**Hand-over after the visit to the offshore wind contractor**

They inspect turbine foundations and pipelines and now need a ship's crew and a tethered vehicle for every job. They want a torpedo-shaped, untethered underwater vehicle that travels to the site, hovers there and does light work with two arms. Expect 12 vehicles a year.

**Duty**
- Sea water, to 600 m; electrics sealed to IP 68.
- 20 hours at 3 knots on one charge; 4.5 knots at full speed.
- Hover under control in all six directions, and float level within 3°.
- 96 V nominal batteries, charged without opening the vehicle.

**Arms and payload**
- Each arm reaches at least 0.7 m and holds 2 kg in air at full stretch.
- Both hands grip tube up to 65 mm. Loose rope of 10 mm must be cut.
- The arms must not stick out while cruising.
- Customer equipment of up to 60 kg hangs under the belly.

**What it must sense**
- Sonar ahead and to both sides, video, speed over the ground, height, water data, and position both submerged and surfaced.

**Handling**
- It must fit a cradle space 4.3 m long, 1.2 m wide and 0.9 m high.
- At most 700 kg in air without payload.
- Craned with the payload on, by a two-leg sling with legs up to 30° from upright, at 2.5 g.
- It will touch structures: allow a 300 N sideways push at its widest points.
- Workshop at 20 °C; on deck, −5 to +45 °C.
- Batteries and electronics must come out with the arms left on.

**Safety**
- It must surface by itself after loss of power or control, or a leak.
- Nothing may drop from it on deck.

# The design

**What the brief comes down to**

- Depth: 1025 × 9.81 × 600 = 6.0 MPa.
- Crane: about 660 kg with payload × 9.81 × 2.5 = 16 kN, or about 10 kN in the more heavily loaded leg at 30°.
- Cruise: I assume a drag coefficient of 0.25 on 0.26 m² of frontal area. That gives about 80 N at 3 knots and 180 N at 4.5 knots.

**1. A flat oval hull**

The hull is 760 wide and 420 deep. A round hull of equal area would be 580 across. With the same fins (70 below) and sail (300 above) it would stand 950 high, over the 900 allowed. The oval also gives room for two vertical tunnels side by side, and for arms under the battery pod.

**2. Seven thrusters**

- Two side tunnels give sway and yaw.
- Three vertical tunnels, two of them abreast at ±150, give heave, pitch and roll.
- Two main propellers on outriggers drive ahead.

One main propeller would be simpler. At 4.5 knots the hull needs 180 N × 2.3 m/s = 410 W, and one motor gives 3 N m × 262 rad/s = 785 W. The propeller would then have to be 53% efficient; with two, 26% is enough. Two upright rudders steer at speed. There are no stern planes, so the vertical tunnels also hold pitch while cruising.

**3. One dry pod, everything else flooded**

A sealed hull would need a pressure wall over its whole 3.85 m. Instead, batteries and electronics sit in one 6061 pod, 300 × 1,500, inside a flooded casing.

- The tube's wall is 16.5, and 14 at the seal bores: 6.0 × 150 / 14 = 64 MPa.
- A long tube of the full wall buckles at 2E/(1−ν²) × (16.5/283.5)³ ≈ 30 MPa, five times the load.
- Four 3.1 kWh batteries hold 12.4 kWh. Sensors, computer and rudder brakes take about 170 W. Propulsion takes about 305 W at 40% efficiency. Twenty hours need 9.5 kWh. The rest allows 145 W for holding pitch and for converter losses.

**4. Oil instead of thick walls at every shaft**

A dry joint with a 42 mm output would carry 1,385 mm² × 6.0 MPa = 8.3 kN of end thrust. All thrusters and joints are therefore filled with oil kept slightly above sea pressure. In a thruster, a 40 N spring on a 1,660 mm² diaphragm gives 0.24 bar. Grease fills the space between the seal lips, so no lip bears the depth.

**5. Two arms in a belly bay**

Arms outside the hull would snag and drag. Stowed, these reach no lower than the hull's bottom, but the shoulders' outer edges would stand about 17 mm out of the curved skin. So the belly shell rises to a faired rim round the bay, level with the hull's bottom. It shields the arms and lets them swing out, at the cost of some drag: the frontal area grows by under 2%. Each has shoulder, swivel, elbow, wrist and jaw. The same module also turns the rudders; only the shoulders get a larger gear.

| Axis | Needs | Has |
|---|---|---|
| Shoulder | 2 kg × 9.81 × 0.77 m = 15 N m, plus about 36 for the arm (estimate) | 58 N m rated |
| Elbow, swivel | 8 N m, plus about 10 for the arm (estimate) | 27 N m |
| Jaw | the rope's cutting force, still to be tested | 27 N m, or 340 N at the blade, 80 mm out |
| Rudder | about 100 N × 60 mm = 6 N m | 27 N m |

The shoulder motor gives 0.54 × 160 = 86 N m before gear losses. Its brake holds 0.8 × 160 = 128 N m. Crossed-roller bearings in the gears carry the links. Only the starboard hand has a cutter.

Nobody can strap the arms up in the water, and loose in a lift they put about 36 × 2.5 = 90 N m on the shoulders. A common size 25 gear is rated for a peak of 80, and a larger one would stand out below the hull. The shoulders therefore have a stronger gear of the same size, for a peak of 110 N m.

A 65 mm tube opens the jaw to 28° of its 35°. Flat faces, leaning 14° each, would push it outward. So each jaw has a notch 27 mm wide, whose outer edge bears on the tube at asin (13.3 / 32.5) = 24° and draws it in.

**6. Weight carried by foam, balanced by plates**

Syntactic foam of 0.38 g/cm³ fills the spare room: 364 l × 0.645 = 235 kg of lift. The gap between ribs is 328.1, so three layers of a 109.3 slab fill it. The vehicle weighs 601 kg and displaces 605 kg. Nineteen steel plates in five stacks trim it.

An 8.4 kg steel weight hangs under the centre of buoyancy, so the vehicle rises level without it. A permanent magnet of 800 N holds it without current. The release coil is fed only through a switch that closes 2 m down.

**7. A plastic skin on a metal frame**

PVC grows about 55 µm/m per kelvin more than aluminium. At 25 K the belly's farthest screw, 1,196 from the clamped pair, shifts 1.6 mm. Shouldered screws leave 2 mm each way.

**Making twelve a year**

- Casing: PVC formed over raised tools; the belly's tool has blocks for the bay's rim. Bow and stern each use one shape above and below, split at the waist so that it draws.
- Ribs, plates and mounts: 6061 cut by laser and drilled in jigs. Rails, keel, spine and booms: sawn bar.
- Pod, thruster and joint housings: turned 6061. Arm links: milled.
- Propellers, fins and sail: sintered PA12. Tunnel mouths: printed PETG.
- Foam: routed flat, in steps where the hull curves.
- Shafts, hubs and lifting eyes: 316. Guards, ducts and deck feet: acetal.
- Bought: motors, gears, brakes, drivers, bearings, seals, batteries, sensors, connectors and A4 fasteners.

**Leads and hoses**

- Moulded leads run from both pod caps through bushed holes in the frame. Those of the main thrusters pass inside the cross tube.
- The arms' joints are chained by 8 mm oil hoses that also carry power and CAN, looped beside each joint.
- A blind-mate plug joins the electronics tray to the front cap.

**Assembly and service**

1. Build, fill and test thrusters and joint modules on the bench.
2. Stand batteries and tray on the rear cap, slide them into the pod and pull a vacuum.
3. Slide ribs over the pod; add keel, spine, arms, foam and rails.
4. Slide the finished stern on to four guide pins; bolt on the bow; connect the leads.
5. Fit trim, shells, drop weight, guards, strips and sail. Trim in a tank.

For the batteries, sail, side-scan arrays, deck and belly come off and the rear leads are unplugged. Two screws in the strips and six M8 screws free the whole stern. With the pod's rear foot removed, the rack slides out aft. The arms stay on.

**Check against the brief**

The model below has no room for the arms and a full payload together. The buyer's answer on that holds up its release.

| Target | Verdict |
|---|---|
| 4.3 × 1.2 × 0.9 m | Met: 3.850 × 1.036 × 0.790 m, over sonar, ducts, end plate and sail cap |
| 700 kg | Met: 601 kg calculated |
| 600 m, IP 68 | To be tested; the pod's 37 mm caps bend at about 100 MPa, and the ports weaken them locally: the peak there has to be worked out first |
| 20 h at 3 knots; 4.5 knots | To be tested; both rest on assumed drag |
| Six-way hover | To be tested; thrusters cover all six |
| Level within 3° | To be tested; about 1° estimated, but all trim stacks lie on the centreline and correct no list: foam blocks must be paired by weight, or side plates added |
| 96 V, closed charging | Met: socket under the keel |
| Reach 0.7 m | Met: 0.79 m |
| 2 kg at full stretch | To be tested; shoulder at about 51 of 58 N m |
| 65 mm tube | To be tested for grip; the notches' edges bear at 24°, against the jaws' lean of 14° |
| 10 mm rope | To be tested |
| Arms stowed | Met: they reach no lower than the bay's rim, which is level with the hull's bottom |
| 60 kg payload | Missed with the arms on; in their place the keel bears it, at about 40 MPa at 2.5 g. Question to the buyer: may a full payload replace the arms? If not, the hull must grow longer and heavier, and its length, foam and trim have to be worked out anew |
| Sensing | Met: every item has a sensor and a supply |
| Crane lift | To be tested by a proof load with the arms loose; they put about 90 N m on shoulder gears rated for a peak of 110 |
| 300 N push | To be tested; boom at about 40 MPa and its knee at about 70, but duct and spider are plastic, and how far they bend towards the propeller, 2 mm away, must be known before release |
| −5 to +45 °C | To be tested; deck and belly can slide, but the bow shells are screwed fast at both ends, and their stress needs a sum. The stern shells are held only in front; they shift about 0.5 mm at the cross tube, all the play there, so that hole must grow |
| Batteries out, arms on | Met: the rack leaves aft, 25 mm above the keel that carries the arms |
| Surfaces by itself | To be tested; 4 kg of spare buoyancy and 7 kg from the weight outlift only about 11 l of leaked water, so the leak rate it survives from 600 m is still to be calculated |
| Nothing drops on deck | Met: 800 N holds 82 N, or 206 N at 2.5 g |

**Trade-offs and open points**

- Open with the buyer: a full 60 kg payload takes the arms' bay; it must bring its own foam. Only a small one fits between the arms.
- The stern weighs about 98 kg and needs a hoist.
- Foam density scatters by about ±7 kg of lift, so every vehicle needs its own trim.
- Joint limits are held by the controller, not by stops. If it stalls, a joint can run on 30°/s × 0.45 s = 14° until the watchdog cuts power; whether hoses and bay bear that stays open, and if not, stops must be added.

design.py (build123d, millimetres) builds the pieces and their assembly, and ends with product, the parts list, where each made piece names the folder of its shop programs. Its other words: bodies: what moves as one, the first standing still; joins: how the copies of a body hold; joints: a tree, each at 0 in the pose drawn; couples: gears, screws, belts and cables; springs: their two ends; cables: drawn only; order: each copy with the way it comes from, and how far; show: about six seconds of the product at work; stands: false if it is held, hung or bolted down; yearly: how many are made in a year; spec: the ratings, loads, sizes and flows of such a product; drives: what moves each axis; tools: tool points with their payload; balances: it walks, flies, swims or balances; tolerances: datums, sizes and fits that matter, by piece. Part 1 of 5:

FILE: design.py
"""Hovering inspection AUV, 3850 long, for depths to 600 m: seven thrusters, two rudders and two arms stowed in the belly.

Stations x run aft from the nose. Sizes y and z are taken from the hull's axis; the port side is -y.
"""
import functools
import math
from collections import defaultdict, namedtuple

from build123d import *


# ---- Casing
AXIS_Z = 280  # the lower end plate touches the floor
HALF_W, HALF_H, CROWN = 380, 210, 18  # four-arc oval; the crown arc spans 18 degrees to each side
WALL = 5.5
RING_X, RING_R, BOW_X, STERN_X, TAIL_X = 120, 110, 835, 2760, 3668
BOW_AXIS, STERN_AXIS = 840, 920  # half axes of the end profiles
SEAM_GAP = 3  # deck and belly stop this far from the middle, under the strip
SEAM_PLAY, PLAY = 0.4, 0.15  # a shell stands back from its other seams, and a fitting from the shell
END_SEAM = 2.2  # over 30 K deck and belly grow 3.2 more than the frame: one pair of screws locates each, and it slides 2 each way under the others
PANEL_WELL_D, PANEL_WELL, PANEL_HOLE, PANEL_SHOULDER = 20, 2, 10, 6
RAIL_ANGLE, DRAIN_ANGLE, SCAN_ANGLE = 35, 65, 20  # round the flank, from the horizontal
END_SCREW_ANGLE = 12  # on the crown, from the upright
DECK_SCREWS_X = [1002 + 227 * k for k in range(8)]
BELLY_SCREWS_X = [973, 1150, 1327, 1425, 2186, 2267, 2444, 2621]
DECK_FIXED_X, BELLY_FIXED_X = DECK_SCREWS_X[4], BELLY_SCREWS_X[3]
DRAINS_X = [x + 179 * k for x in (1055, 1997) for k in range(4)]
BOW_SCREWS_X, BOW_FORMER_ANGLE = (670, 731, 792), 41
STERN_SCREWS_X, STERN_FORMER_ANGLE = (2813, 2894), 43
NOSE_SCREWS, TAIL_SCREW = ((158, 38), (294, 34)), (3480, 70)  # station, angle
STERN_VENTS = ((3125, 23, 14), (3125, 43, 14), (3114, 72, 9))  # station, angle, diameter
STRIP_W, STRIP_T = 50, 6
SCAN_X, SCAN_L, SCAN_W, SCAN_T, SCAN_LEAD_X = 1810, 745, 45, 14, 1480
SKIDS_X, SKID_L, SKID_W, SKID_T = (794, 2724), 70, 60, 13

# ---- Frame
PLATE, RIB_GAP = 15.88, 0.5
END_RIBS_X = (850, 2744)
RIBS_X = [1258 + 344 * k for k in range(4)]
FRAME_X0, FRAME_X1 = END_RIBS_X[0] + PLATE / 2, END_RIBS_X[1] - PLATE / 2
RAIL, RAIL_EDGE, RAIL_FACE = 30, 3, 172
BAR_W, BAR_T, BAR_SCREW_Y = 90, 16, 28  # spine and keel
SPINE_TOP, KEEL_TOP = 203, -157
BOW_PLATE_Y, STERN_PLATE_Y, BOW_PLATE_H = 42, 112, 165  # inner faces, and a half height
TRIM_SCREW_Y = BOW_PLATE_Y + PLATE / 2
PLATE_SCREWS_Z, FORMER_SCREWS_R, FORMER_ROOT = (-135, -45, 45, 135), (115, 152), 100
BULKHEAD_D, BULKHEAD_SCREW_Z, RING_PCD, SONAR_PCD = 200, 45, 172, 44
SPINE_KNEE_LEG, SPINE_KNEE_T, KEEL_LUG = 70, 16, (40, BAR_W, 24)  # the knees take the crane's load from the spine into the end ribs
GUIDE_D, GUIDE_L, GUIDE_IN = 10, 35, 20  # pins on which the stern slides home; two more keep the drop weight in line
WIRE_Y, WIRE_Z = 62, 180  # cable way along the pod's shoulders
WAY_D, SMALL_WAY_D, SCAN_WAY_R = 28, 14, 135  # holes for split cable bushes: the large pass a power plug of 25, the small a sensor's plug of 11

# ---- Buoyancy
# The foam is syntactic, 0.38 g/cm3, rated for 600 m (6 MPa) with a crush depth over 1000 m. Its 364 l weigh 138 kg and lift 235 kg.
# With it the vehicle weighs 601 kg and displaces 605 kg of sea water: it floats level, its centre of gravity 13 under its centre of buoyancy, and the drop weight adds 7 kg of lift.
# Of its trim plates 16 kg (wet) can come off and 8 kg more go on with the vehicle level: enough for the foam's scatter (7 kg each way), or for fresh water (15 kg).
FOAM_T, FOAM_STEPS, FOAM_GAP, FOAM_IN, FOAM_CORNER, STUD_Y, STUD_Z = 109.3, 6, 7, 114, 10, 250, 70
FRONT_FOAM_T, FOAM_FOOT_Z, NUT_WELL_D, HAND_Y = 78.6, -146, 34, 145  # over each end of the pod, a hand passes between spine and foam

# ---- Tunnels
BOW_TUNNEL_X, STERN_TUNNEL_X = 505, 3022
LIFT_X, LIFT_Y = 710, 150
AFT_LIFT_X = 2860
LINER_D, LINER_WALL, LINER_HOLE = 160, 8.7, 160.3  # PVC pressure pipe 160 PN10 (ISO 1452) at its thickest wall, sanded to its hole where it is bonded
BOW_LINER_L, STERN_LINER_L, LIFT_LINER_L = 500, 580, 300
SIDE_POD_Z, LIFT_POD_Z = -68, -95  # where a thruster's rear face lies along its liner
MOUTH_D, MOUTH_HOLE, MOUTH_BORE, MOUTH_LIP, MOUTH_FLANGE, GUARD_T = 179, 180, 160, 3, 4, 8
COLLAR_D, COLLAR_Z, COLLAR_SCREW_Y = 180, 110, 32

# ---- Deck and belly fittings
EYES_X, EYE_ROD, EYE_SPAN, EYE_TOP, EYE_LEAN, EYE_BEND = (965, 2601), 20, 110, 263, 15, 30
EYE_PLATE_L, EYE_PLATE_W, EYE_PLATE_T = 190, 64, 7.94
POST_X, POST_FOOT_D, POST_FOOT_TOP, POST_D, POST_TOP = 1462, 70, 228, 55, 282
MAST_X, MAST_FOOT_D, MAST_FOOT_TOP, MAST_D, MAST_SEAM, MAST_TOP = 2123, 96, 247, 48, 350, 480
SAIL_X, SAIL_TOP, SAIL_WALL, SAIL_PLAY, SAIL_FOOT_TOP, SAIL_SCREW_Z = 1840, 490, 4.5, 0.25, 255, 240
SAIL_ROOT, SAIL_TIP = (1691, 1988, 76), (1733, 1983, 62)  # leading edge, trailing edge, thickness
SAIL_SCREWS_X, SAIL_WINDOW = (1751, 1795, 1886, 1930), (1851, 460, 64, 22)
LOG_X, LOG_D, LOG_BOTTOM = 950, 140, -267
CAMERA_X, CAMERA_L, CAMERA_W, CAMERA_BOTTOM = 1083, 120, 70, -240
ALTIMETER_X, ALTIMETER_D, ALTIMETER_BOTTOM = 2385, 96, -216
WEIGHT_X, WEIGHT_L, WEIGHT_T, MAGNET_D, MAGNET_T = 1863, 450, 32, 80, 22  # under the centre of buoyancy, so that the vehicle rises level
KEEL_TRIMS_X, BOW_TRIM_X, TRIM_L, TRIM_W, TRIM_T = (2254, 2503), 725, 210, 120, 6.35  # the same plates fit across the keel and under the bow plates
BAY_TRIMS_X, BAY_TRIM_SCREW_X = (1300, 1515), 65  # narrow plates lie between the arms
KEEL_SOCKET, EAR, EAR_T = (70, 40, 28), 10, 4  # a boxed unit has an ear for a screw at each end
SWITCHES_X = {"Main switch": 2490, "Magnetic switch": 2640}  # worked by a magnet from the deck
OUTLET_D, OUTLET_H, OUTLET_Z, SENSOR_PLUG_L = 20, 33, 23, 22  # the Doppler log's socket stands up through the keel
SIDE_OUTLET_Z, CAMERA_WAY_X = -11, 1181  # the other keel units are plugged under the keel, where a hand reaches

# ---- Fins and outriggers
RUDDER_X, STOCK_D, STOCK_PINS_Z = 3335, 16, (182, 204, 226)
TIP_JOURNAL_D, STOCK_CAP_D, STOCK_CAP_T, CAP_RECESS, END_FLOAT = 12, 22, 3.04, 4, 0.5  # the stock also carries the end plate
SHELF_Z, BRIDGE_X, BRIDGE_Z = 10, 3220, 105
FIN_TOP, END_PLATE_T, END_PLATE = 270, 10, (3232, 3560, 80)
POST_ROOT, POST_TIP = (3200, 3242, 24), (3236, 3278, 24)
BLADE_ROOT, BLADE_TIP, BLADE_Z, BLADE_GAP = (3247, 3526, 30), (3284, 3524, 26), (115, 257), 10
TUBE_X, TUBE_D, TUBE_WALL, TUBE_HALF = 3215, 64, 8, 455
BOOM_Y, BOOM_T, BOOM_X0, BOOM_X1, TONGUE_X, SPIGOT_L = 470, 20, 3378, 3710, 3530, 30
LAP_SCREWS_X, SADDLE_X = (3424, 3510), 3305
MAIN_X, MAIN_Y = 3622, 425  # rear face of the main thrusters' bulkheads

# ---- Pressure pod
POD_X, POD_Z, POD_D, POD_WALL, POD_TUBE_L = 1060, 18, 300, 16.5, 710  # from tube 12 x 3/4 inch; the tubes buckle at over 27 MPa, and bear 55 MPa of hoop stress at 600 m
CAP_FLANGE, CAP_PLATE, POD_BAND = 20, 37, 40
POD_L = 2 * (CAP_FLANGE + POD_TUBE_L) + POD_BAND
SEAL_D, STEP_D, STEP_L, POD_SPIGOT = 272, 280, 18, 45  # H8/f7 seal bores; at the ring a wider step carries the screw holes
CAP_PCD, RING_BORE = 287, 250
RACK_RAIL_L, RACK_RAIL_W, RACK_RAIL_T = 610, 12, 8.5
PORT_PCD, PORT_L, RACK = 170, 55, 40
CELL_D, CELL_H, CELL_L, DISC_T, SPACER_L = 246, 200, 245, 8, 45
TRAY_L, TRAY_W, TRAY_T, TRAY_BEND, TRAY_TAB_W, TRAY_TAB_H, TRAY_NECK = 346, 224, 4.76, 6, 110, 56, 32
BOARD_L, BOARD_W, BOARD_T, BOARD_INSET, BOARD_HOLE_D, STANDOFF_L = 100, 70, 1.6, 5, 3.2, 12

# ---- Thruster, along its own z from the bulkhead's rear face
MOTOR_D, MOTOR_BORE, MOTOR_PCD = 84, 68, 76
HOUSING_Z0, HOUSING_Z1, STATOR_Z, STATOR_L = 22, 122, 42, 60
LEAD_Z, LEAD_OUTLET_Z, SPIDER_Z, CONE_Z, PROP_Z, PROP_L, PIN_Z = 11, 68, 130, 165, 167, 30, 170
TUNNEL_PROP_D, MAIN_PROP_D, PROP_PITCH = 138, 150, 130
DUCT_Z, DUCT_L, DUCT_D, DUCT_SCREW_Z, LINER_SCREW_Z = 143, 85, 186, 157, 141
SOCKET_D, SOCKET_L, CLAMP_D, CLAMP_Z, CLAMP_T = 96, 72, 100, 23, 15.88

# ---- Joint module, along its own z from the rear face, and arms
# Gear, ring and output sizes are those of flat strain-wave units, size 17 and size 25. Torques in N m.
Module = namedtuple("Module", "d length gear_d ring_l ring_pcd ring_screws ring_screw_l output_d hub_z hub_d hub_pcd hub_screw face_seal ratio rated peak")
JOINT = Module(d=76, length=98, gear_d=62, ring_l=24, ring_pcd=56, ring_screws=10, ring_screw_l=30,
               output_d=44, hub_z=87.5, hub_d=42, hub_pcd=27, hub_screw=5, face_seal=35, ratio=100, rated=27, peak=37)
SHOULDER = Module(d=90, length=109, gear_d=85, ring_l=34, ring_pcd=79, ring_screws=18, ring_screw_l=40,
                  output_d=66, hub_z=98.1, hub_d=62, hub_pcd=42, hub_screw=8, face_seal=54.5, ratio=160, rated=58, peak=80)
JOINT_D, JOINT_L, JOINT_PCD, GEAR_Z, PLUG_Z = JOINT.d, JOINT.length, 67, 61, 18  # behind the gearing both sizes are alike
LEG, MOUNT_T, BRACKET_X = 10, 15.88, 48
SHOULDER_X, UPPER_ARM, FOREARM, JAW_L, JAW_OPEN = 1150, 350, 300, 140, 35
ARM_Y, ARM_Z = BAR_W / 2 + MOUNT_T + JOINT_L / 2, KEEL_TOP - BAR_T / 2
ROLL_X = BRACKET_X + LEG
LINK_X = ROLL_X + JOINT_L
MOUNT_SCREWS_X = (-85, -130)
BAY_X0, BAY_X1, BAY_W, BAY_TAIL_X, BAY_TAIL_W = 1060, 1965, 388, 2318, 226
BAY_RIM, BAY_RIM_Y, BAY_RIM_FOOT = 10, 75, 150  # width of the rim's flat, its start from the middle, and a height well inside the casing
CHARGE_X, SOCKETS_Y = 2155, {"Charge socket": 22, "Payload socket": -22}  # under the keel, behind the drop weight

X, Y, Z = Vector(1, 0, 0), Vector(0, 1, 0), Vector(0, 0, 1)
SIDES = (-1, 1)
PITCH = {3: 0.5, 4: 0.7, 5: 0.8, 6: 1, 8: 1.25, 10: 1.5, 12: 1.75, 16: 2}
CLEARANCE = {3: 3.4, 4: 4.5, 5: 5.5, 6: 6.6, 8: 9, 10: 11}
BASE = (Align.CENTER, Align.CENTER, Align.MIN)


def sin(degrees):
    return math.sin(math.radians(degrees))


def cos(degrees):
    return math.cos(math.radians(degrees))


def circle_of(d, count=4, start=45, z=0):
    """Points of a bolt circle."""
    return [Vector(d / 2 * cos(a), d / 2 * sin(a), z) for a in (start + 360 * k / count for k in range(count))]


def facing(at, z, x=None):
    return Plane(at, x_dir=x, z_dir=z).location


def point(frame, at):
    return (frame * Pos(Vector(at))).position


def way(frame, direction):
    return point(frame, direction) - frame.position


# ---------------------------------------------------------------- holes and turned sections

Bore = namedtuple("Bore", "at along d depth tap thread sink ream", defaults=(0, 0, 0, 0))


def plain(at, along, d, depth):
    return Bore(Vector(at), Vector(along), d, depth)


def clear(at, along, m, through):
    return plain(at, along, CLEARANCE[m], through + 1)


def sunk(at, along, m, through, below=0.2):
    """Clearance hole whose ISO 10642 head lies a little below the face."""
    return Bore(Vector(at), Vector(along), CLEARANCE[m], through + 1, sink=round(2.24 * m + 2 * below, 2))


def tapped(at, along, m, thread):
    return Bore(Vector(at), Vector(along), round(m - PITCH[m] + 0.01, 1), thread + 3 * PITCH[m], m, thread)


def tapped_through(at, along, m, through):
    return tapped(at, along, m, through + 2.5 * PITCH[m])


def reamed(at, along, d, through):
    return Bore(Vector(at), Vector(along), round(d - 0.2, 1), through + 3, ream=d)


def dowelled(at, along, d, depth):
    return Bore(Vector(at), Vector(along), round(d - 0.2, 1), depth, ream=d)


@functools.cache
def cutter(d, depth, tap, thread, sink, ream):
    r = (ream or d) / 2
    if sink:
        mouth = [(sink / 2 + 1, 1), (r, r - sink / 2)]
    else:
        mouth = [(tap / 2, 1), (tap / 2, -thread), (r, -thread)] if tap else [(r, 1)]
    corners = [(0, 1), *mouth, (r, -depth), (0, -depth - 0.6 * r)]
    return Solid.revolve(Face(Wire.make_polygon([(r, 0, z) for r, z in corners])), 360, Axis.Z)


def drill(holes):
    add([facing(h.at, -h.along) * cutter(*h[2:]) for h in holes], mode=Mode.SUBTRACT)


def broken(profile, edge=0.5):
    """A turned profile (r, z), anticlockwise, with its square outside corners chamfered. A third number is the radius of the arc that ends there."""
    out = []
    for a, b, c in zip(profile[-1:] + profile, profile, profile[1:] + profile[:1]):
        u, v = (Vector(q[0] - p[0], q[1] - p[1]) for p, q in ((a, b), (b, c)))
        if b[0] and len(b) == len(c) == 2 and min(u.length, v.length) > 2.5 * edge and u.normalized().cross(v.normalized()).Z > 0.999:
            out += [tuple(Vector(*b) + w.normalized() * edge)[:2] for w in (-u, v)]
        else:
            out.append(b)
    return out


def section(profile, grooves=(), bore_grooves=()):
    """Half section of a turned piece, less its outside and inside grooves (z, width, radius)."""
    with BuildSketch(Plane.XZ) as sketch:
        with BuildLine():
            for a, b in zip(profile, profile[1:] + profile[:1]):
                if len(b) == 3:
                    RadiusArc(a[:2], b[:2], -b[2])
                else:
                    Line(a[:2], b)
        make_face()
        for z, width, r in grooves:
            with Locations((r, z)):
                Rectangle(20, width, align=Align.MIN, mode=Mode.SUBTRACT)
        for z, width, r in bore_grooves:
            with Locations((0, z)):
                Rectangle(r, width, align=Align.MIN, mode=Mode.SUBTRACT)
    return sketch.sketch


def turned(profile, grooves=(), holes=(), bore_grooves=()):
    with BuildPart() as piece:
        revolve(section(profile, grooves, bore_grooves), Axis.Z)
        if holes:
            drill(holes)
    return piece.part


def ring(bore, d, z0, z1, edge=0.5):
    return broken([(bore / 2, z0), (d / 2, z0), (d / 2, z1), (bore / 2, z1)], edge)


def tube(d, wall, length, holes=()):
    """Along z, about its middle."""
    with BuildPart() as piece:
        with BuildSketch():
            Circle(d / 2)
            Circle(d / 2 - wall, mode=Mode.SUBTRACT)
        extrude(amount=length / 2, both=True)
        if holes:
            drill(holes)
    return piece.part


def foil_points(x0, x1, thick, nose=0.2, tail=0.06):
    """Streamlined section: for each arc of one side its centre, radius and the x at which it ends."""
    b, rn, te, xm = thick / 2, thick * nose, thick * tail, x0 + 0.4 * (x1 - x0)
    fore = ((xm - x0 - rn) ** 2 + b * b - rn * rn) / (2 * (b - rn))
    aft = ((x1 - xm) ** 2 + (b - te) ** 2) / (2 * (b - te))
    return [((x0 + rn, 0), rn, x0 + rn - rn * (xm - x0 - rn) / (fore - rn)), ((xm, b - fore), fore, xm), ((xm, b - aft), aft, x1)]


def foil_side(arcs, x):
    """Point and outward normal on a streamlined section."""
    (cx, cy), r, _ = next(arc for arc in arcs if x <= arc[2] + 1e-9)
    out = Vector(x - cx, math.sqrt(max(r * r - (x - cx) ** 2, 0)))
    return Vector(cx, cy) + out, out / r


def foil(x0, x1, thick, z=0, **form):
    arcs = foil_points(x0, x1, thick, **form)
    xs = [arc[2] for arc in arcs]
    at = lambda x, side: (x, side * foil_side(arcs, x)[0].Y)
    with BuildSketch(Plane.XY.offset(z)) as sketch:
        with BuildLine():
            ThreePointArc(at(xs[0], -1), (x0, 0), at(xs[0], 1))
            for side in SIDES:
                for a, b in zip(xs, xs[1:]):
                    ThreePointArc(at(a, side), at((a + b) / 2, side), at(b, side))
            Line(at(x1, -1), at(x1, 1))
        make_face()
    return sketch.sketch.face()


# ---------------------------------------------------------------- the hull's form

def hull_row(x):
    """Half width and half height at a station."""
    if x < BOW_X:
        return HALF_W - (HALF_W - RING_R) * ((BOW_X - x) / (BOW_X - RING_X)) ** 2, HALF_H * math.sqrt(1 - ((BOW_X - x) / BOW_AXIS) ** 2)
    fill = 1 - (max(x - STERN_X, 0) / STERN_AXIS) ** 2
    return HALF_W * fill ** 0.8, HALF_H * fill ** 0.6


def oval(x, depth=0):
    """Half width, half height and flank radius, at a depth under the skin."""
    w, h = (v - depth * math.hypot(1, (b - a) / 0.2) for v, a, b in zip(hull_row(x), hull_row(x - 0.1), hull_row(x + 0.1)))
    return w, h, w - (w - h) * sin(CROWN) / (sin(CROWN) + cos(CROWN) - 1)


def skin(x, angle, depth=0):
    """Point on a flank; the angle runs from +y toward +z."""
    w, _, r = oval(x, depth)
    return Vector(x, math.copysign(1, cos(angle)) * (w - r) + r * cos(angle), r * sin(angle))


def inner(x, angle):
    """Point on the inside of the casing, and the outward normal there."""
    around, aft = skin(x, angle + 0.1, WALL) - skin(x, angle - 0.1, WALL), skin(x + 1, angle, WALL) - skin(x - 1, angle, WALL)
    return skin(x, angle, WALL), around.cross(aft).normalized()


def hull_section(x, depth, skirt):
    """The whole oval if skirt is None; else its upper half, carried down by a drafted skirt."""
    w, h, _ = oval(x, depth)
    a, arc = 90 - CROWN, lambda *points: Edge.make_three_point_arc(*(p if isinstance(p, Vector) else skin(x, p, depth) for p in points))
    if skirt is None:
        return Wire([arc(-a, 0, a), arc(a, Vector(x, 0, h), 180 - a), arc(180 - a, 180, 180 + a), arc(180 + a, Vector(x, 0, -h), -a)])
    foot = [(x, -w, 0), *([(x, s * (w + skirt * sin(4)), -skirt) for s in SIDES] if skirt else []), (x, w, 0)]
    return Wire([arc(0, a / 2, a), arc(a, Vector(x, 0, h), 180 - a), arc(180 - a, 180 - a / 2, 180), *(Edge.make_line(p, q) for p, q in zip(foot, foot[1:]))])


@functools.cache
def hull(x0, x1, depth=0, skirt=None, rows=7):
    """The hull between two stations. Sections crowd toward the nose and the tail, where the outline turns fastest."""
    if x0 < STERN_X - 100 and x1 > BOW_X + 100:
        return Solid.extrude(Face(hull_section(RIBS_X[0], depth, skirt)).translate((x0 - RIBS_X[0], 0, 0)), (x1 - x0, 0, 0))
    root, axis = (BOW_X, BOW_AXIS) if x1 < STERN_X else (STERN_X, STERN_AXIS)
    a, b = (math.asin((x - root) / axis) for x in (x0, x1))
    return Solid.make_loft([hull_section(root + axis * math.sin(a + (b - a) * k / (rows - 1)), depth, skirt) for k in range(rows)])


def rib_outline(depth):
    """The middle section on the XY plane, x across the hull and y up."""
    return Plane.YZ.offset(RIBS_X[0]).to_local_coords(Face(hull_section(RIBS_X[0], depth, None)))


FLANK_R = oval(RIBS_X[0])[2]
FLANK_Y = HALF_W - FLANK_R
CROWN_R = FLANK_R + FLANK_Y / sin(CROWN)
RIB_R = FLANK_R - WALL - RIB_GAP


def corners(angle):
    return (angle, 180 - angle, 180 + angle, -angle)


def radial(angle):
    return Vector(cos(angle), sin(angle))


def on_rib(angle, r):
    """Point of a rib, at a radius about the flank's centre."""
    return Vector(math.copysign(FLANK_Y, cos(angle)), 0) + radial(angle) * r


def on_crown(depth):
    """The two end screws' places on a rib, at a depth under the skin, each with its inward direction."""
    return [(Vector(0, HALF_H - CROWN_R) + out * (CROWN_R - depth), -out) for out in (radial(90 + s * END_SCREW_ANGLE) for s in SIDES)]


def flank(x, angle, r):
    """Frame on a flank of the middle section: x aft, z outward."""
    p = on_rib(angle, r)
    return facing((x, p.X, p.Y), (0, cos(angle), sin(angle)), X)


def across(x):
    """Frame of a rib or a turned piece on the hull's axis: x to starboard, y up, z aft."""
    return facing((x, 0, 0), X, Y)


def moved(frame, holes):
    return [h._replace(at=point(frame, h.at), along=way(frame, h.along)) for h in holes]


def casing_screw(at, out):
    return sunk(at + out * WALL, -out, 5, WALL + 1, below=0.4)


# ---------------------------------------------------------------- casing

def former_edge(x, angle):
    """Radius at which a former's middle plane meets the inside of the casing."""
    w, _, r = oval(x, WALL)
    shift = FLANK_Y - (w - r)
    return math.sqrt(r * r - (shift * sin(angle)) ** 2) - shift * cos(angle)


def former_seats(stations, angle):
    """Screw seats on a former's edge, in its own plane: x aft, y outward."""
    return [(Vector(x, former_edge(x, angle)), Vector(former_edge(x - 1, angle) - former_edge(x + 1, angle), 2).normalized()) for x in stations]


def former_frame(angle):
    return flank(0, angle, 0) * Rot(90, 0, 0)


def former_screws(stations, angle):
    return [h for a in (angle, 180 - angle) for h in moved(former_frame(a), [casing_screw(*seat) for seat in former_seats(stations, angle)])]


def flank_holes(hole, stations, angle, size):
    return [h for x in stations for a in (angle, 180 - angle) for h in moved(flank(x, a, FLANK_R), [hole((0, 0, 0), -Z, size, WALL + 1)])]


def side_holes(x, d):
    return [plain((x, s * (hull_row(x)[0] + 30), 0), Y * -s, d, 90) for s in SIDES]


def panel_screws(stations, angle, fixed=None):
    """From the floors of their wells. One pair locates a panel and clamps it; the others have shoulders, and room round them."""
    return [h._replace(at=h.at + h.along * PANEL_WELL) for x in stations for h in flank_holes(plain, [x], angle, CLEARANCE[5] if x == fixed else PANEL_HOLE)]


NOSE_SCREW_HOLES = [casing_screw(*inner(x, a)) for x, angle in NOSE_SCREWS for a in (angle, 180 - angle)]
TAIL_SCREW_HOLES = [casing_screw(*inner(TAIL_SCREW[0], a)) for a in (TAIL_SCREW[1], 180 - TAIL_SCREW[1])]
BOW_SCREW_HOLES = NOSE_SCREW_HOLES + former_screws(BOW_SCREWS_X, BOW_FORMER_ANGLE)
STERN_SCREW_HOLES = TAIL_SCREW_HOLES + former_screws(STERN_SCREWS_X, STERN_FORMER_ANGLE)
STERN_SHELL_HOLES = (STERN_SCREW_HOLES + side_holes(TUBE_X, TUBE_D + 1)
                     + [plain(p + n * WALL, -n, d, WALL + 3) for x, angle, d in STERN_VENTS for p, n in (inner(x, angle), inner(x, 180 - angle))])
DECK_HOLES = panel_screws(DECK_SCREWS_X, RAIL_ANGLE, DECK_FIXED_X)
DECK_HOLES += [h for x in END_RIBS_X for h in moved(across(x), [plain(*seat, PANEL_HOLE, WALL + 1) for seat in on_crown(PANEL_WELL)])]
BELLY_SCREW_HOLES = panel_screws(BELLY_SCREWS_X, RAIL_ANGLE, BELLY_FIXED_X)
BELLY_HOLES = (BELLY_SCREW_HOLES + flank_holes(plain, DRAINS_X, DRAIN_ANGLE, 14) + flank_holes(plain, RIBS_X[1:3], SCAN_ANGLE, PANEL_HOLE)
               + flank_holes(plain, [SCAN_LEAD_X], SCAN_ANGLE, 20))


def bow_openings():
    with BuildSketch() as openings:
        with Locations((LIFT_X, -LIFT_Y), (LIFT_X, LIFT_Y)):
            Circle(MOUTH_HOLE / 2)
    return openings.sketch


def stern_openings():
    with BuildSketch() as openings:
        with Locations((AFT_LIFT_X, 0)):
            Circle(MOUTH_HOLE / 2)
        with Locations((RUDDER_X, 0)):
            Circle(STOCK_D / 2 + 3)
        with Locations((POST_TIP[1] + 2, 0)):
            RectangleRounded(72, POST_TIP[2] + 4, 7, align=(Align.MAX, Align.CENTER))
    return openings.sketch


def sail_socket(play=0, z=0):
    """Inside of the sail where it sits on its foot."""
    return sail_section(SAIL_FOOT_TOP, SAIL_WALL + play, z)


def deck_openings():
    with BuildSketch() as openings:
        with Locations([(x, 0) for x in EYES_X]):
            RectangleRounded(EYE_PLATE_L + 5, EYE_PLATE_W + 2, 11)
        for x, d in ((POST_X, POST_FOOT_D), (MAST_X, MAST_FOOT_D)):
            with Locations((x, 0)):
                Circle(d / 2 + 1)
        add(offset(sail_socket(), 2, mode=Mode.PRIVATE))
    return openings.sketch


def belly_openings():
    with BuildSketch() as openings:
        with Locations(((BAY_X0 + BAY_X1) / 2, 0)):
            RectangleRounded(BAY_X1 - BAY_X0, BAY_W, 30)  # arm and payload bay
        with Locations(((WEIGHT_X + BAY_TAIL_X) / 2, 0)):
            RectangleRounded(BAY_TAIL_X - WEIGHT_X, BAY_TAIL_W, 20)  # for drop weight, sockets and trim
        with Locations((BAY_X0, 0)):
            Rectangle(CAMERA_L, CAMERA_W + 4)
        for x, d in ((LOG_X, LOG_D), (ALTIMETER_X, ALTIMETER_D)):
            with Locations((x, 0)):
                Circle(d / 2 + 2)
    return openings.sketch


def bay_rim(depth=0):
    """The belly's raised rim round the bay, at a depth under its skin. Level with the hull's bottom, it shields the shoulders, which stand 17 out of the curved skin."""
    top, inset = HALF_H - depth, 0.4 * depth
    rise = top - BAY_RIM_FOOT
    near, far = BAY_RIM_Y + inset, BAY_W / 2 + BAY_RIM - inset
    fore, aft = BAY_X0 - BAY_RIM + inset, BAY_X1 + BAY_RIM - inset
    with BuildPart() as raised:
        with BuildSketch(Plane.YZ.offset(BAY_X0 - 200)):
            for s in SIDES:
                Polygon(*[(s * y, z) for y, z in ((near - rise, BAY_RIM_FOOT), (far + rise, BAY_RIM_FOOT), (far, top), (near, top))][::s], align=None)
        extrude(amount=BAY_X1 - BAY_X0 + 400)
        with BuildSketch(Plane.XZ):
            Polygon((fore - 2 * rise, BAY_RIM_FOOT), (aft + 2 * rise, BAY_RIM_FOOT), (aft, top), (fore, top), align=None)
        extrude(amount=HALF_W, both=True, mode=Mode.INTERSECT)
    return raised.part


def shell_half(x0, x1, openings, holes, rim=SEAM_PLAY, ends=SEAM_PLAY, wells=(), rows=7, raised=None):
    # Bow and stern are split at the waist too, so that they draw off their tools
    with BuildPart() as shell:
        add(hull(x0, x1, 0, 0, rows))
        if raised:
            add(raised[0])
        add(hull(x0 - 1, x1 + 1, WALL, 10, rows), mode=Mode.SUBTRACT)
        if raised:
            add(raised[1], mode=Mode.SUBTRACT)
        with Locations(((x0 + x1) / 2, 0, rim)):
            Box(x1 - x0 - 2 * ends, 3 * HALF_W, 2 * HALF_H, align=BASE, mode=Mode.INTERSECT)
        extrude(openings, HALF_H + 10, dir=Z, mode=Mode.SUBTRACT)
        if wells:
            with Locations([facing(h.at, -h.along) for h in wells]):
                Cylinder(PANEL_WELL_D / 2, 2 * PANEL_WELL, align=BASE, mode=Mode.SUBTRACT)
        drill(holes)
    return shell.part


def make_bow_shell():
    return shell_half(RING_X, BOW_X, bow_openings(), BOW_SCREW_HOLES + side_holes(BOW_TUNNEL_X, MOUTH_HOLE))


def make_stern_shell():
    return shell_half(STERN_X, TAIL_X, stern_openings(), STERN_SHELL_HOLES + side_holes(STERN_TUNNEL_X, MOUTH_HOLE), rows=11)


def make_deck_shell():
    return shell_half(BOW_X, STERN_X, deck_openings(), DECK_HOLES, SEAM_GAP, END_SEAM, DECK_HOLES)


def make_belly_shell():
    return shell_half(BOW_X, STERN_X, belly_openings(), BELLY_HOLES, SEAM_GAP, END_SEAM, BELLY_SCREW_HOLES, raised=(bay_rim(), bay_rim(WALL)))


STRIP_HOLES = [sunk((x - BOW_X, 0, STRIP_T), -Z, 5, STRIP_T) for x in (*END_RIBS_X, *RIBS_X)]


def bar(length, width, height, holes, edge=0):
    """Flat bar along x, lying on z = 0."""
    with BuildPart() as piece:
        with BuildSketch(Plane.YZ), Locations((0, height / 2)):
            if edge:
                RectangleRounded(width, height, edge)
            else:
                Rectangle(width, height)
        extrude(amount=length)
        drill(holes)
    return piece.part


def make_rubbing_strip():
    return bar(STERN_X - BOW_X, STRIP_W, STRIP_T, STRIP_HOLES)


def make_skid():
    with BuildPart() as skid:
        with BuildSketch(Plane.XY.offset(-2)):
            RectangleRounded(SKID_L, SKID_W, 14)
        with BuildSketch(Plane.XY.offset(SKID_T)):
            RectangleRounded(SKID_L - 16, SKID_W - 16, 6)
        loft()
        with Locations((0, 0, -CROWN_R)):
            Cylinder(CROWN_R + PLAY, 2 * SKID_L, rotation=(0, 90, 0), mode=Mode.SUBTRACT)
    return skid.part


NOSE_L, NOTCH_X, NOTCH_H, SONAR_D = 101, 63, 96, 88
NOSE_RING = [(SONAR_D / 2 + 1, 0), (RING_R, 0), (RING_R, 1), (51, NOSE_L, 310), (SONAR_D / 2 + 1, NOSE_L)]
NOSE_SEAT, NOSE_WELL_D = 36, 9.5
NOSE_RING_HOLES = [clear(p, -Z, 5, NOSE_SEAT) for p in circle_of(RING_PCD, 6, 0, NOSE_SEAT)]


def make_nose_ring():
    with BuildPart() as nose:
        revolve(section(NOSE_RING), Axis.Z)
        with Locations((0, 0, RING_X - NOTCH_X)):
            Box(2 * RING_R, NOTCH_H, NOSE_L, align=BASE, mode=Mode.SUBTRACT)
        with BuildSketch(Plane.XY.offset(NOSE_SEAT)), PolarLocations(RING_PCD / 2 + 10, len(NOSE_RING_HOLES)):
            SlotCenterToCenter(20, NOSE_WELL_D)  # the wells open outward
        extrude(amount=NOSE_L, mode=Mode.SUBTRACT)
        drill(NOSE_RING_HOLES)
    return nose.part


# ---------------------------------------------------------------- frame

def plate(outline, holes=(), thick=PLATE):
    """A flat piece about its middle plane."""
    with BuildPart() as piece:
        extrude(outline, thick / 2, both=True)
        if holes:
            drill(holes)
    return piece.part


def face_holes(hole, spots, size, side=1, thick=PLATE):
    """Holes through a plate, from its +z or -z face."""
    return [hole((*tuple(p)[:2], side * thick / 2), Z * -side, size, thick) for p in spots]


STRIP_TAPS = [tapped(on_rib(a, RIB_R), -radial(a), 5, 16) for a in (0, 180)]
STUDS = [(s * STUD_Y, t * STUD_Z) for s in SIDES for t in SIDES]
POD_RIB_HOLES = (STRIP_TAPS + face_holes(clear, STUDS, 10)
                 + [tapped(on_rib(a, RAIL_FACE - RAIL), -radial(a), 6, 18) for a in corners(RAIL_ANGLE)]
                 + [tapped(on_rib(a, RIB_R), -radial(a), 6, 16) for a in (-SCAN_ANGLE, 180 + SCAN_ANGLE)]
                 + [tapped_through((s * BAR_SCREW_Y, z, 0), Y * -t, 6, 27) for s in SIDES for t, z in ((1, SPINE_TOP - BAR_T), (-1, KEEL_TOP))])
LINER_T = 2


def scan_way(s):
    return on_rib(90 - s * (90 + SCAN_ANGLE), SCAN_WAY_R)


def pod_rib_outline():
    with BuildSketch() as rib:
        add(rib_outline(WALL + RIB_GAP))
        with Locations((0, POD_Z)):
            Circle(POD_D / 2 + LINER_T + 0.05, mode=Mode.SUBTRACT)
        for a in corners(RAIL_ANGLE):
            with Locations(on_rib(a, RAIL_FACE)):
                Rectangle(2 * RAIL, RAIL + 0.8, rotation=a, mode=Mode.SUBTRACT)
        with Locations((0, SPINE_TOP - BAR_T + 40), (0, KEEL_TOP - 40)):
            Rectangle(BAR_W + 0.8, 80, mode=Mode.SUBTRACT)
        with Locations((0, KEEL_TOP - BAR_T + 1 - 40)):
            Rectangle(2 * ARM_Y, 80, mode=Mode.SUBTRACT)
        for s in SIDES:
            with Locations((s * (ARM_Y + 8), ARM_Z - 25)):
                RectangleRounded(JOINT_D + 32, 140, 40, mode=Mode.SUBTRACT)
            with Locations((s * STUD_Y, 0)):
                SlotOverall(130, 80, mode=Mode.SUBTRACT)
            with Locations((s * WIRE_Y, WIRE_Z), scan_way(s)):
                Circle(SMALL_WAY_D / 2, mode=Mode.SUBTRACT)
    return rib.sketch


def make_pod_rib():
    return plate(pod_rib_outline(), POD_RIB_HOLES)


def make_saddle_liner():
    return tube(POD_D + 2 * LINER_T, LINER_T, PLATE)


BAR_YS = (-BAR_SCREW_Y, BAR_SCREW_Y)
FOOT_SCREW_X, SAIL_FOOT_SCREW_X, EYE_SCREW_X, EYE_SCREW_Y, LOG_SCREW_X, SENSOR_SCREW_Y, POD_FOOT_T, POD_FOOT_Y = 25, 70, 80, 18, 28, 26, 24, 12
SPINE_BOTTOM, RAIL_SPOTS = SPINE_TOP - BAR_T, [on_rib(a, RAIL_FACE - RAIL / 2) for a in corners(RAIL_ANGLE)]
# A knee has four M8 in each leg: along the leg from the corner, and across it. The aft eye's own screws reach into its tapped leg.
SPINE_KNEE_TAPS = [(u, s * EYE_SCREW_Y) for u in (22, FRAME_X1 - EYES_X[1] - EYE_SCREW_X) for s in SIDES]
SPINE_KNEE_BOLTS = [(u, s * 32) for u in (30, 55) for s in SIDES]
SPINE_KNEE_SCREWS = [clear((SPINE_KNEE_T, y, -u), -X, 8, SPINE_KNEE_T) for u, y in SPINE_KNEE_BOLTS]
SPINE_KNEE_HOLES = SPINE_KNEE_SCREWS + [tapped_through((u, y, 0), -Z, 8, SPINE_KNEE_T) for u, y in SPINE_KNEE_TAPS]
LUG_RIB_Y, LUG_KEEL_X, LUG_KEEL_Y = 30, 16, 12
KEEL_LUG_HOLES = [h for s in SIDES for h in (tapped((KEEL_LUG[0], s * LUG_RIB_Y, KEEL_LUG[2] / 2), -X, 8, 17), tapped_through((LUG_KEEL_X, s * LUG_KEEL_Y, 0), Z, 8, KEEL_LUG[2]))]


def make_spine_knee():
    """In a lift at 2.5 g it bends at 95 MPa, and no screw bears more than 6 kN."""
    with BuildPart() as knee:
        with BuildSketch(Plane.XZ):
            Rectangle(SPINE_KNEE_LEG, SPINE_KNEE_T, align=(Align.MIN, Align.MAX))
            Rectangle(SPINE_KNEE_T, SPINE_KNEE_LEG, align=(Align.MIN, Align.MAX))
        extrude(amount=BAR_W / 2, both=True)
        drill(SPINE_KNEE_HOLES)
    return knee.part


def make_keel_lug():
    return bar(*KEEL_LUG, KEEL_LUG_HOLES)


def end_rib_screws(out, plate_y, tunnels_y, former_angle):
    """Holes of an end rib by what they fasten; out is the side away from the pod."""
    return {"plates": face_holes(sunk, [(s * (plate_y + PLATE / 2), z) for s in SIDES for z in PLATE_SCREWS_Z], 6, -out),
            "collars": face_holes(sunk, [(y + s * COLLAR_SCREW_Y, t * COLLAR_Z) for y in tunnels_y for s in SIDES for t in SIDES], 6, -out),
            "formers": face_holes(sunk, [on_rib(a, r) for a in corners(former_angle) for r in FORMER_SCREWS_R], 6, -out)}


BOW_RIB_SCREWS = {**end_rib_screws(-1, BOW_PLATE_Y, (-LIFT_Y, LIFT_Y), BOW_FORMER_ANGLE),
                  "frame": (face_holes(clear, RAIL_SPOTS + [(y, SPINE_BOTTOM - u) for u, y in SPINE_KNEE_TAPS], 8, -1) + face_holes(clear, [(y, KEEL_TOP - BAR_T / 2) for y in BAR_YS], 6, -1))}
STERN_RIB_SCREWS = {**end_rib_screws(1, STERN_PLATE_Y, (0,), STERN_FORMER_ANGLE), "lug": face_holes(clear, [(s * LUG_RIB_Y, KEEL_TOP + KEEL_LUG[2] / 2) for s in SIDES], 8)}
END_RIB_TAPS = STRIP_TAPS + [tapped(*seat, 5, 14) for seat in on_crown(WALL + RIB_GAP)]
SLING_TAP = tapped((0, HALF_H - WALL - RIB_GAP, 0), -Y, 8, 16)  # the loose stern hangs by an eye bolt here and by the cross tube's two ends
BOW_RIB_HOLES = sum(BOW_RIB_SCREWS.values(), END_RIB_TAPS)
STERN_RIB_HOLES = (sum(STERN_RIB_SCREWS.values(), END_RIB_TAPS) + face_holes(plain, RAIL_SPOTS, GUIDE_D + 0.3, -1)
                   + face_holes(tapped_through, [(y, SPINE_BOTTOM - u) for u, y in SPINE_KNEE_BOLTS], 8, -1) + [SLING_TAP])


def end_rib_outline(windows, nuts=()):
    with BuildSketch() as rib:
        add(rib_outline(WALL + RIB_GAP))
        for y, width, height in windows:
            with Locations(*{(y, 0), (-y, 0)}):
                RectangleRounded(width, height, 10, mode=Mode.SUBTRACT)
        for spot in nuts:
            with Locations(spot):
                Circle(NUT_WELL_D / 2, mode=Mode.SUBTRACT)
    return rib.sketch


def bow_rib_outline():
    return end_rib_outline([(0, 62, 226), (LIFT_Y, 150, 188)])


def stern_rib_outline():
    """It passes over the foam studs' nuts, so that the stern comes off whole, by the six screws in its knee and its lug."""
    return end_rib_outline([(0, 130, 188), (94, 30, 270), (182, 74, 220), (295, 90, 80)], STUDS)


def make_bow_rib():
    return plate(bow_rib_outline(), BOW_RIB_HOLES)


def make_stern_rib():
    return plate(stern_rib_outline(), STERN_RIB_HOLES)


FRAME_L = FRAME_X1 - FRAME_X0


def along_frame(hole, stations, ys, z, direction, *size):
    return [hole((x - FRAME_X0, y, z), direction, *size) for x in stations for y in ys]


def pairs(stations, half):
    return [x + s * half for x in stations for s in SIDES]


def bow_taps(ys, z, m):
    return [tapped((0, y, z), X, m, 2 * m + 4) for y in ys]


RAIL_SCREWS = along_frame(sunk, RIBS_X, [0], RAIL, -Z, 6, RAIL)
RAIL_ENDS = bow_taps([0], RAIL / 2, 8) + [dowelled((FRAME_L, 0, RAIL / 2), -X, GUIDE_D, GUIDE_IN + 1)]
UPPER_RAIL_HOLES, LOWER_RAIL_HOLES = (RAIL_SCREWS + RAIL_ENDS + along_frame(tapped, stations, [0], RAIL, -Z, 5, 14) for stations in (DECK_SCREWS_X, BELLY_SCREWS_X))


def make_upper_rail():
    return bar(FRAME_L, RAIL, RAIL, UPPER_RAIL_HOLES, RAIL_EDGE)


def make_lower_rail():
    return bar(FRAME_L, RAIL, RAIL, LOWER_RAIL_HOLES, RAIL_EDGE)


POD_FEET_X = (POD_X - POD_FOOT_T / 2, POD_X + POD_L + POD_FOOT_T / 2)
SPINE_SCREWS = along_frame(sunk, RIBS_X, BAR_YS, BAR_T, -Z, 6, BAR_T)
SPINE_FEET_SCREWS = along_frame(sunk, pairs((POST_X, MAST_X), FOOT_SCREW_X) + pairs([SAIL_X], SAIL_FOOT_SCREW_X), [0], 0, Z, 6, BAR_T)
SPINE_WAYS = along_frame(plain, (POST_X, SAIL_X, MAST_X), [0], 0, Z, WAY_D, BAR_T + 1)
SPINE_STERN_SCREWS = [sunk((FRAME_L - u, y, BAR_T), -Z, 8, BAR_T) for u, y in SPINE_KNEE_TAPS[:2]]
SPINE_HOLES = (SPINE_SCREWS + SPINE_FEET_SCREWS + SPINE_WAYS + SPINE_STERN_SCREWS
               + [clear((FRAME_L - u, y, BAR_T), -Z, 8, BAR_T) for u, y in SPINE_KNEE_TAPS[2:]] + [tapped_through((u, y, 0), Z, 8, BAR_T) for u, y in SPINE_KNEE_BOLTS]
               + along_frame(tapped_through, pairs(EYES_X, EYE_SCREW_X)[:-1], (-EYE_SCREW_Y, EYE_SCREW_Y), BAR_T, -Z, 8, BAR_T)
               + along_frame(tapped, SWITCHES_X.values(), (-20, 20), 0, Z, 4, 8))
KEEL_SCREWS = along_frame(sunk, RIBS_X, BAR_YS, 0, Z, 6, BAR_T)
SENSORS_X = (LOG_X, CAMERA_X, ALTIMETER_X, WEIGHT_X)
KEEL_LOG_SCREWS = along_frame(sunk, pairs([LOG_X], LOG_SCREW_X), [0], BAR_T, -Z, 6, BAR_T)
KEEL_FOOT_SCREWS = along_frame(sunk, POD_FEET_X, (-POD_FOOT_Y, POD_FOOT_Y), 0, Z, 6, BAR_T)
KEEL_STERN_SCREWS = along_frame(sunk, [FRAME_X1 - KEEL_LUG[0] + LUG_KEEL_X], (-LUG_KEEL_Y, LUG_KEEL_Y), 0, Z, 8, BAR_T)
CAMERA_WAY = along_frame(plain, [CAMERA_WAY_X], [0], BAR_T, -Z, SMALL_WAY_D, BAR_T + 1)
WEIGHT_GUIDES = [Vector(170, BAR_SCREW_Y) * s for s in SIDES]
KEEL_GUIDES = [reamed(p + Vector(WEIGHT_X - FRAME_X0, 0, BAR_T), -Z, GUIDE_D, BAR_T) for p in WEIGHT_GUIDES]
KEEL_HOLES = (KEEL_SCREWS + KEEL_LOG_SCREWS + KEEL_FOOT_SCREWS + KEEL_STERN_SCREWS + bow_taps(BAR_YS, BAR_T / 2, 6) + CAMERA_WAY + KEEL_GUIDES
              + along_frame(plain, [LOG_X], [0], BAR_T, -Z, OUTLET_D + 2, BAR_T + 1)
              + along_frame(tapped_through, SENSORS_X[1:], (-SENSOR_SCREW_Y, SENSOR_SCREW_Y), 0, Z, 6, BAR_T)  # what hangs under the pod is screwed on from below
              + along_frame(tapped_through, pairs(BAY_TRIMS_X, BAY_TRIM_SCREW_X), BAR_YS, 0, Z, 8, BAR_T)  # for the bay's trim plates and the payload
              + along_frame(tapped, pairs([CHARGE_X], (KEEL_SOCKET[0] - EAR) / 2), SOCKETS_Y.values(), 0, Z, 4, 8)
              + along_frame(tapped_through, pairs(KEEL_TRIMS_X, TRIM_SCREW_Y), [0], 0, Z, 8, BAR_T)
              + [h for s in SIDES for h in along_frame(tapped, [SHOULDER_X + x for x in MOUNT_SCREWS_X], [s * BAR_W / 2], BAR_T / 2, Y * -s, 8, 17)])


def make_keel():
    return bar(FRAME_L, BAR_W, BAR_T, KEEL_HOLES)


def make_spine():
    return bar(FRAME_L, BAR_W, BAR_T, SPINE_HOLES)


POD_FOOT_W, POD_FOOT_H, CAP_SCREW_Y, CAP_SCREW_Z = 70, 57, 25, -126
POD_FOOT_DOWN = [tapped((POD_FOOT_T / 2, s * POD_FOOT_Y, 0), Z, 6, 16) for s in SIDES]
POD_FOOT_AFT = [clear((0, s * CAP_SCREW_Y, POD_Z + CAP_SCREW_Z - KEEL_TOP), X, 6, POD_FOOT_T) for s in SIDES]


def make_pod_foot():
    return bar(POD_FOOT_T, POD_FOOT_W, POD_FOOT_H, POD_FOOT_DOWN + POD_FOOT_AFT)


def mirrored(top):
    """Corners of a side view that is the same above and below the axis."""
    return [(x, -z) for x, z in top] + top[::-1]


def side_outline(top, windows, corner=0, lightening=()):
    with BuildSketch() as side:
        Polygon(*mirrored(top), align=None)
        if corner:
            fillet(side.vertices(), corner)
        for x, d in windows:
            with Locations((x, 0)):
                Circle(d / 2, mode=Mode.SUBTRACT)
        for x, z, d in lightening:
            with Locations((x, z), (x, -z)):
                Circle(d / 2, mode=Mode.SUBTRACT)
    return side.sketch


BOW_RIB_X, STERN_RIB_X = FRAME_X0 - PLATE, FRAME_X1 + PLATE  # outer faces of the end ribs
NOSE_FORMER_SCREWS, BOW_ANODE, STERN_ANODE = ((225, 40), (225, -40)), (680, 120), (STERN_TUNNEL_X, 128)
BOW_FOAM_SCREW, STERN_FOAM_SCREW, STERN_PLATE_END = (385, 75), (3143, 0), 3377
BOW_WINDOW_X, STERN_WINDOW_X, WINDOW_D = 720, 2845, 130
STERN_LIGHTENING = ((2820, 114, 72), (2922, 102, 84), (3126, 84, 80), (3296, 66, 64))  # station, height, diameter
WET_UNIT = (170, 70, 28)  # a plate carries it across its window


def wet_unit_taps(x):
    return face_holes(tapped_through, [(x + s * (WET_UNIT[0] - EAR) / 2, 0) for s in SIDES], 4)


BOW_PLATE_HOLES = ([tapped((BOW_RIB_X, z, 0), -X, 6, 16) for z in PLATE_SCREWS_Z] + [tapped((RING_X + PLATE, s * BULKHEAD_SCREW_Z, 0), X, 6, 16) for s in SIDES]
                   + [tapped((BOW_TRIM_X, -BOW_PLATE_H, 0), Y, 8, 18)]
                   + face_holes(tapped_through, [*NOSE_FORMER_SCREWS, *mirrored([BOW_FOAM_SCREW])], 6) + face_holes(tapped_through, [BOW_ANODE], 8) + wet_unit_taps(BOW_WINDOW_X))


def bow_plate_outline():
    return side_outline([(RING_X + PLATE, 70), (300, 135), (BOW_TUNNEL_X, BOW_PLATE_H), (BOW_RIB_X, BOW_PLATE_H)], [(BOW_TUNNEL_X, LINER_HOLE), (BOW_WINDOW_X, WINDOW_D)])


def make_bow_plate():
    return plate(bow_plate_outline(), BOW_PLATE_HOLES)


SHELF_SCREW_X, BRIDGE_SCREW_X, TUBE_PCD = 30, 26, 84
SHELF_SPOTS = [(x, t * (SHELF_Z + PLATE / 2)) for t in SIDES for x in pairs([RUDDER_X], SHELF_SCREW_X)] + [(x, t * BRIDGE_Z) for t in SIDES for x in pairs([BRIDGE_X], BRIDGE_SCREW_X)]
STERN_PLATE_SCREWS = face_holes(clear, SHELF_SPOTS, 6)
STERN_PLATE_HOLES = (STERN_PLATE_SCREWS + [tapped((STERN_RIB_X, z, 0), X, 6, 16) for z in PLATE_SCREWS_Z]
                     + face_holes(tapped_through, [STERN_FOAM_SCREW, *(p + X * TUBE_X for p in circle_of(TUBE_PCD))], 6) + face_holes(tapped_through, [STERN_ANODE], 8) + wet_unit_taps(STERN_WINDOW_X))


def stern_plate_outline():
    return side_outline([(STERN_RIB_X, 170), (STERN_TUNNEL_X, 160), (TUBE_X, 138), (STERN_PLATE_END, 100)], [(STERN_TUNNEL_X, LINER_HOLE), (TUBE_X, TUBE_D + 0.8), (STERN_WINDOW_X, WINDOW_D)],
                        lightening=STERN_LIGHTENING)

def make_stern_plate():
    return plate(stern_plate_outline(), STERN_PLATE_HOLES)


FORMER_PLAY = 0.5


def former_outline(root, tip, angle):
    edge = lambda x: (x, former_edge(x, angle) - FORMER_PLAY)
    seam = BOW_X if tip < root else STERN_X
    with BuildSketch() as former:
        with BuildLine():
            ThreePointArc(edge(seam), edge((seam + tip) / 2), edge(tip))
            Polyline(edge(tip), (tip, edge(tip)[1] - 30), (seam, FORMER_ROOT), (root, FORMER_ROOT), (root, edge(seam)[1]), edge(seam))
        make_face()
    return former.sketch


def former_holes(root, stations, angle):
    return ([tapped(p - n * FORMER_PLAY, -n, 5, 14) for p, n in former_seats(stations, angle)]
            + [tapped((root, r, 0), X * math.copysign(1, stations[0] - root), 6, 16) for r in FORMER_SCREWS_R])


BOW_FORMER, BOW_FORMER_HOLES = (BOW_RIB_X, BOW_SCREWS_X[0] - 15, BOW_FORMER_ANGLE), former_holes(BOW_RIB_X, BOW_SCREWS_X, BOW_FORMER_ANGLE)
STERN_FORMER, STERN_FORMER_HOLES = (STERN_RIB_X, STERN_SCREWS_X[-1] + 15, STERN_FORMER_ANGLE), former_holes(STERN_RIB_X, STERN_SCREWS_X, STERN_FORMER_ANGLE)


def make_bow_former():
    return plate(former_outline(*BOW_FORMER), BOW_FORMER_HOLES)


def make_stern_former():
    return plate(former_outline(*STERN_FORMER), STERN_FORMER_HOLES)


BOSS_D, BOSS_L, BOSS_PLAY, INSERT_L, WEB_T = 16, 22, 0.4, 8, 12


def insert_seat(at, along, m):
    return plain(at, along, m + 1, INSERT_L + 8)


def boss_seats(screws):
    """Where the inserts lie under the casing screws of the upper and the lower shell."""
    return [insert_seat(h.at + h.along * (WALL + BOSS_PLAY), h.along, 5) for h in screws + moved(Rot(180, 0, 0), screws)]


def bosses(seats, root):
    for seat in seats:
        knee = seat.at + seat.along * BOSS_L
        with Locations(facing(seat.at, seat.along)):
            Cylinder(BOSS_D / 2, BOSS_L, align=BASE)
        with Locations(facing(knee, root(knee) - knee)):
            Cylinder(BOSS_D / 2 - 0.5, (root(knee) - knee).length, align=BASE)
        with Locations(knee):
            Sphere(BOSS_D / 2 + 1)
    drill(seats)


NOSE_WEB_Y = BOW_PLATE_Y + PLATE
NOSE_SEATS = [h for h in boss_seats(NOSE_SCREW_HOLES) if h.at.Y > 0]
NOSE_WEB_HOLES = [clear((x, NOSE_WEB_Y + WEB_T, z), -Y, 6, WEB_T) for x, z in NOSE_FORMER_SCREWS]
TAIL_SEATS = [h for h in boss_seats(TAIL_SCREW_HOLES) if h.at.Y > 0]


def make_nose_former():
    with BuildPart() as former:
        with BuildSketch(Plane.XZ.offset(-NOSE_WEB_Y)) as web:
            Polygon(*mirrored([(160, 70), (314, 84)]), align=None)
            fillet(web.vertices(), 8)
        extrude(amount=-WEB_T)
        bosses(NOSE_SEATS, lambda knee: Vector(min(knee.X, 298), NOSE_WEB_Y + WEB_T / 2, knee.Z))
        drill(NOSE_WEB_HOLES)
    return former.part


def make_tail_former():
    """Ties the upper stern shell to the lower."""
    with BuildPart() as former:
        bosses(TAIL_SEATS, lambda knee: Vector(knee.X, knee.Y, 0))
    return former.part


BULKHEAD_PLATE_SCREWS = face_holes(sunk, [(s * (BOW_PLATE_Y + PLATE / 2), t * BULKHEAD_SCREW_Z) for s in SIDES for t in SIDES], 6, -1)
BULKHEAD_SONAR_SCREWS = face_holes(sunk, circle_of(SONAR_PCD), 5)
BULKHEAD_HOLES = BULKHEAD_PLATE_SCREWS + BULKHEAD_SONAR_SCREWS + face_holes(tapped_through, circle_of(RING_PCD, 6, 0), 5, -1)


def nose_bulkhead_outline():
    with BuildSketch() as disc:
        Circle(BULKHEAD_D / 2)
        Circle(13, mode=Mode.SUBTRACT)
    return disc.sketch


def make_nose_bulkhead():
    return plate(nose_bulkhead_outline(), BULKHEAD_HOLES)


# ---------------------------------------------------------------- buoyancy and weights

FOAM_HOLE, GLUE_LINE, HEAD_WELL_D = 10.5, 0.1, 14
BOW_FOAM_Y, STERN_FOAM_Y = BOW_PLATE_Y + PLATE, STERN_PLATE_Y + PLATE
CHEEK_Y, WING_Y, NOSE_FOAM_Y = FOAM_T + GLUE_LINE, LIFT_Y + COLLAR_D / 2 + 3, NOSE_WEB_Y + WEB_T + GLUE_LINE
BOW_FOAM_X, BETWEEN_FORMERS = (320, LIFT_X - COLLAR_D / 2 - 3), 56
BOW_CROWN_T, STERN_CROWN_T, LEAD_ROOM = 2 * (BOW_PLATE_Y - GLUE_LINE), 82, 9  # the stern's blocks lie two abreast
TAIL_FOAM_SCREWS, TAIL_FORMER_ROOM = [(0, s * (SHELF_Z + PLATE / 2)) for s in SIDES], (3458, 3490, 86)  # between these stations the tail foam is so wide to each side


def foam_holes(spots, d=FOAM_HOLE):
    return [plain((*spot, 0), Z, d, FOAM_T + 1) for spot in spots]


FOAM_STUD_HOLES = foam_holes(STUDS[2:])
BOW_FOAM_HOLES, TAIL_FOAM_HOLES, NOSE_FOAM_HOLES = foam_holes([BOW_FOAM_SCREW]), foam_holes(TAIL_FOAM_SCREWS), foam_holes(NOSE_FORMER_SCREWS, HEAD_WELL_D)
STERN_FOAM_HOLES = foam_holes([STERN_FOAM_SCREW]) + foam_holes(SHELF_SPOTS, HEAD_WELL_D)


def foam_outline(arm=False, scan=False, hand=False):
    """Beside the pod. Forward blocks make room for an arm and a side-scan array's lead; under the others' feet run the keel's leads."""
    with BuildSketch() as foam:
        add(rib_outline(FOAM_GAP))
        for y, half in ((FOAM_IN if arm else BAR_W / 2 + 4, Align.MAX), (HAND_Y if hand else WIRE_Y + 11, Align.MIN)):
            with Locations((y, POD_Z)):
                Rectangle(2 * HALF_W, HALF_W, align=(Align.MAX, half), mode=Mode.SUBTRACT)
        with Locations((0, POD_Z)):
            Circle(POD_D / 2 + 1.5, mode=Mode.SUBTRACT)
        with Locations((BAY_W / 2 + 4, ARM_Z + 55) if arm else (FOAM_IN, FOAM_FOOT_Z)):
            RectangleRounded(200, 200, 25, align=Align.MAX, mode=Mode.SUBTRACT)
        if scan:
            with Locations(on_rib(-SCAN_ANGLE, RIB_R)):
                SlotCenterToCenter(2 * (RIB_R - SCAN_WAY_R), 2 * FOAM_CORNER, rotation=-SCAN_ANGLE, mode=Mode.SUBTRACT)
        for angle in (RAIL_ANGLE, -RAIL_ANGLE):
            with Locations(on_rib(angle, RAIL_FACE)):
                RectangleRounded(2 * RAIL + 10, RAIL + 1.6, FOAM_CORNER, rotation=angle, mode=Mode.SUBTRACT)
        with Locations(on_rib(-DRAIN_ANGLE, RIB_R)):
            Circle(11, mode=Mode.SUBTRACT)
    return foam.sketch.faces().sort_by(SortBy.AREA)[-1]


def foam_block(outline, holes=(), thick=FOAM_T):
    with BuildPart() as block:
        extrude(outline, thick, dir=Z)
        if holes:
            drill(holes)
    return block.part


def make_flank_foam():
    return foam_block(foam_outline(arm=True, scan=True), FOAM_STUD_HOLES)


def make_aft_flank_foam():
    return foam_block(foam_outline(), FOAM_STUD_HOLES)


def make_front_flank_foam():
    return foam_block(foam_outline(arm=True, scan=True, hand=True), FOAM_STUD_HOLES, FRONT_FOAM_T)


def make_rear_flank_foam():
    return foam_block(foam_outline(hand=True), FOAM_STUD_HOLES)
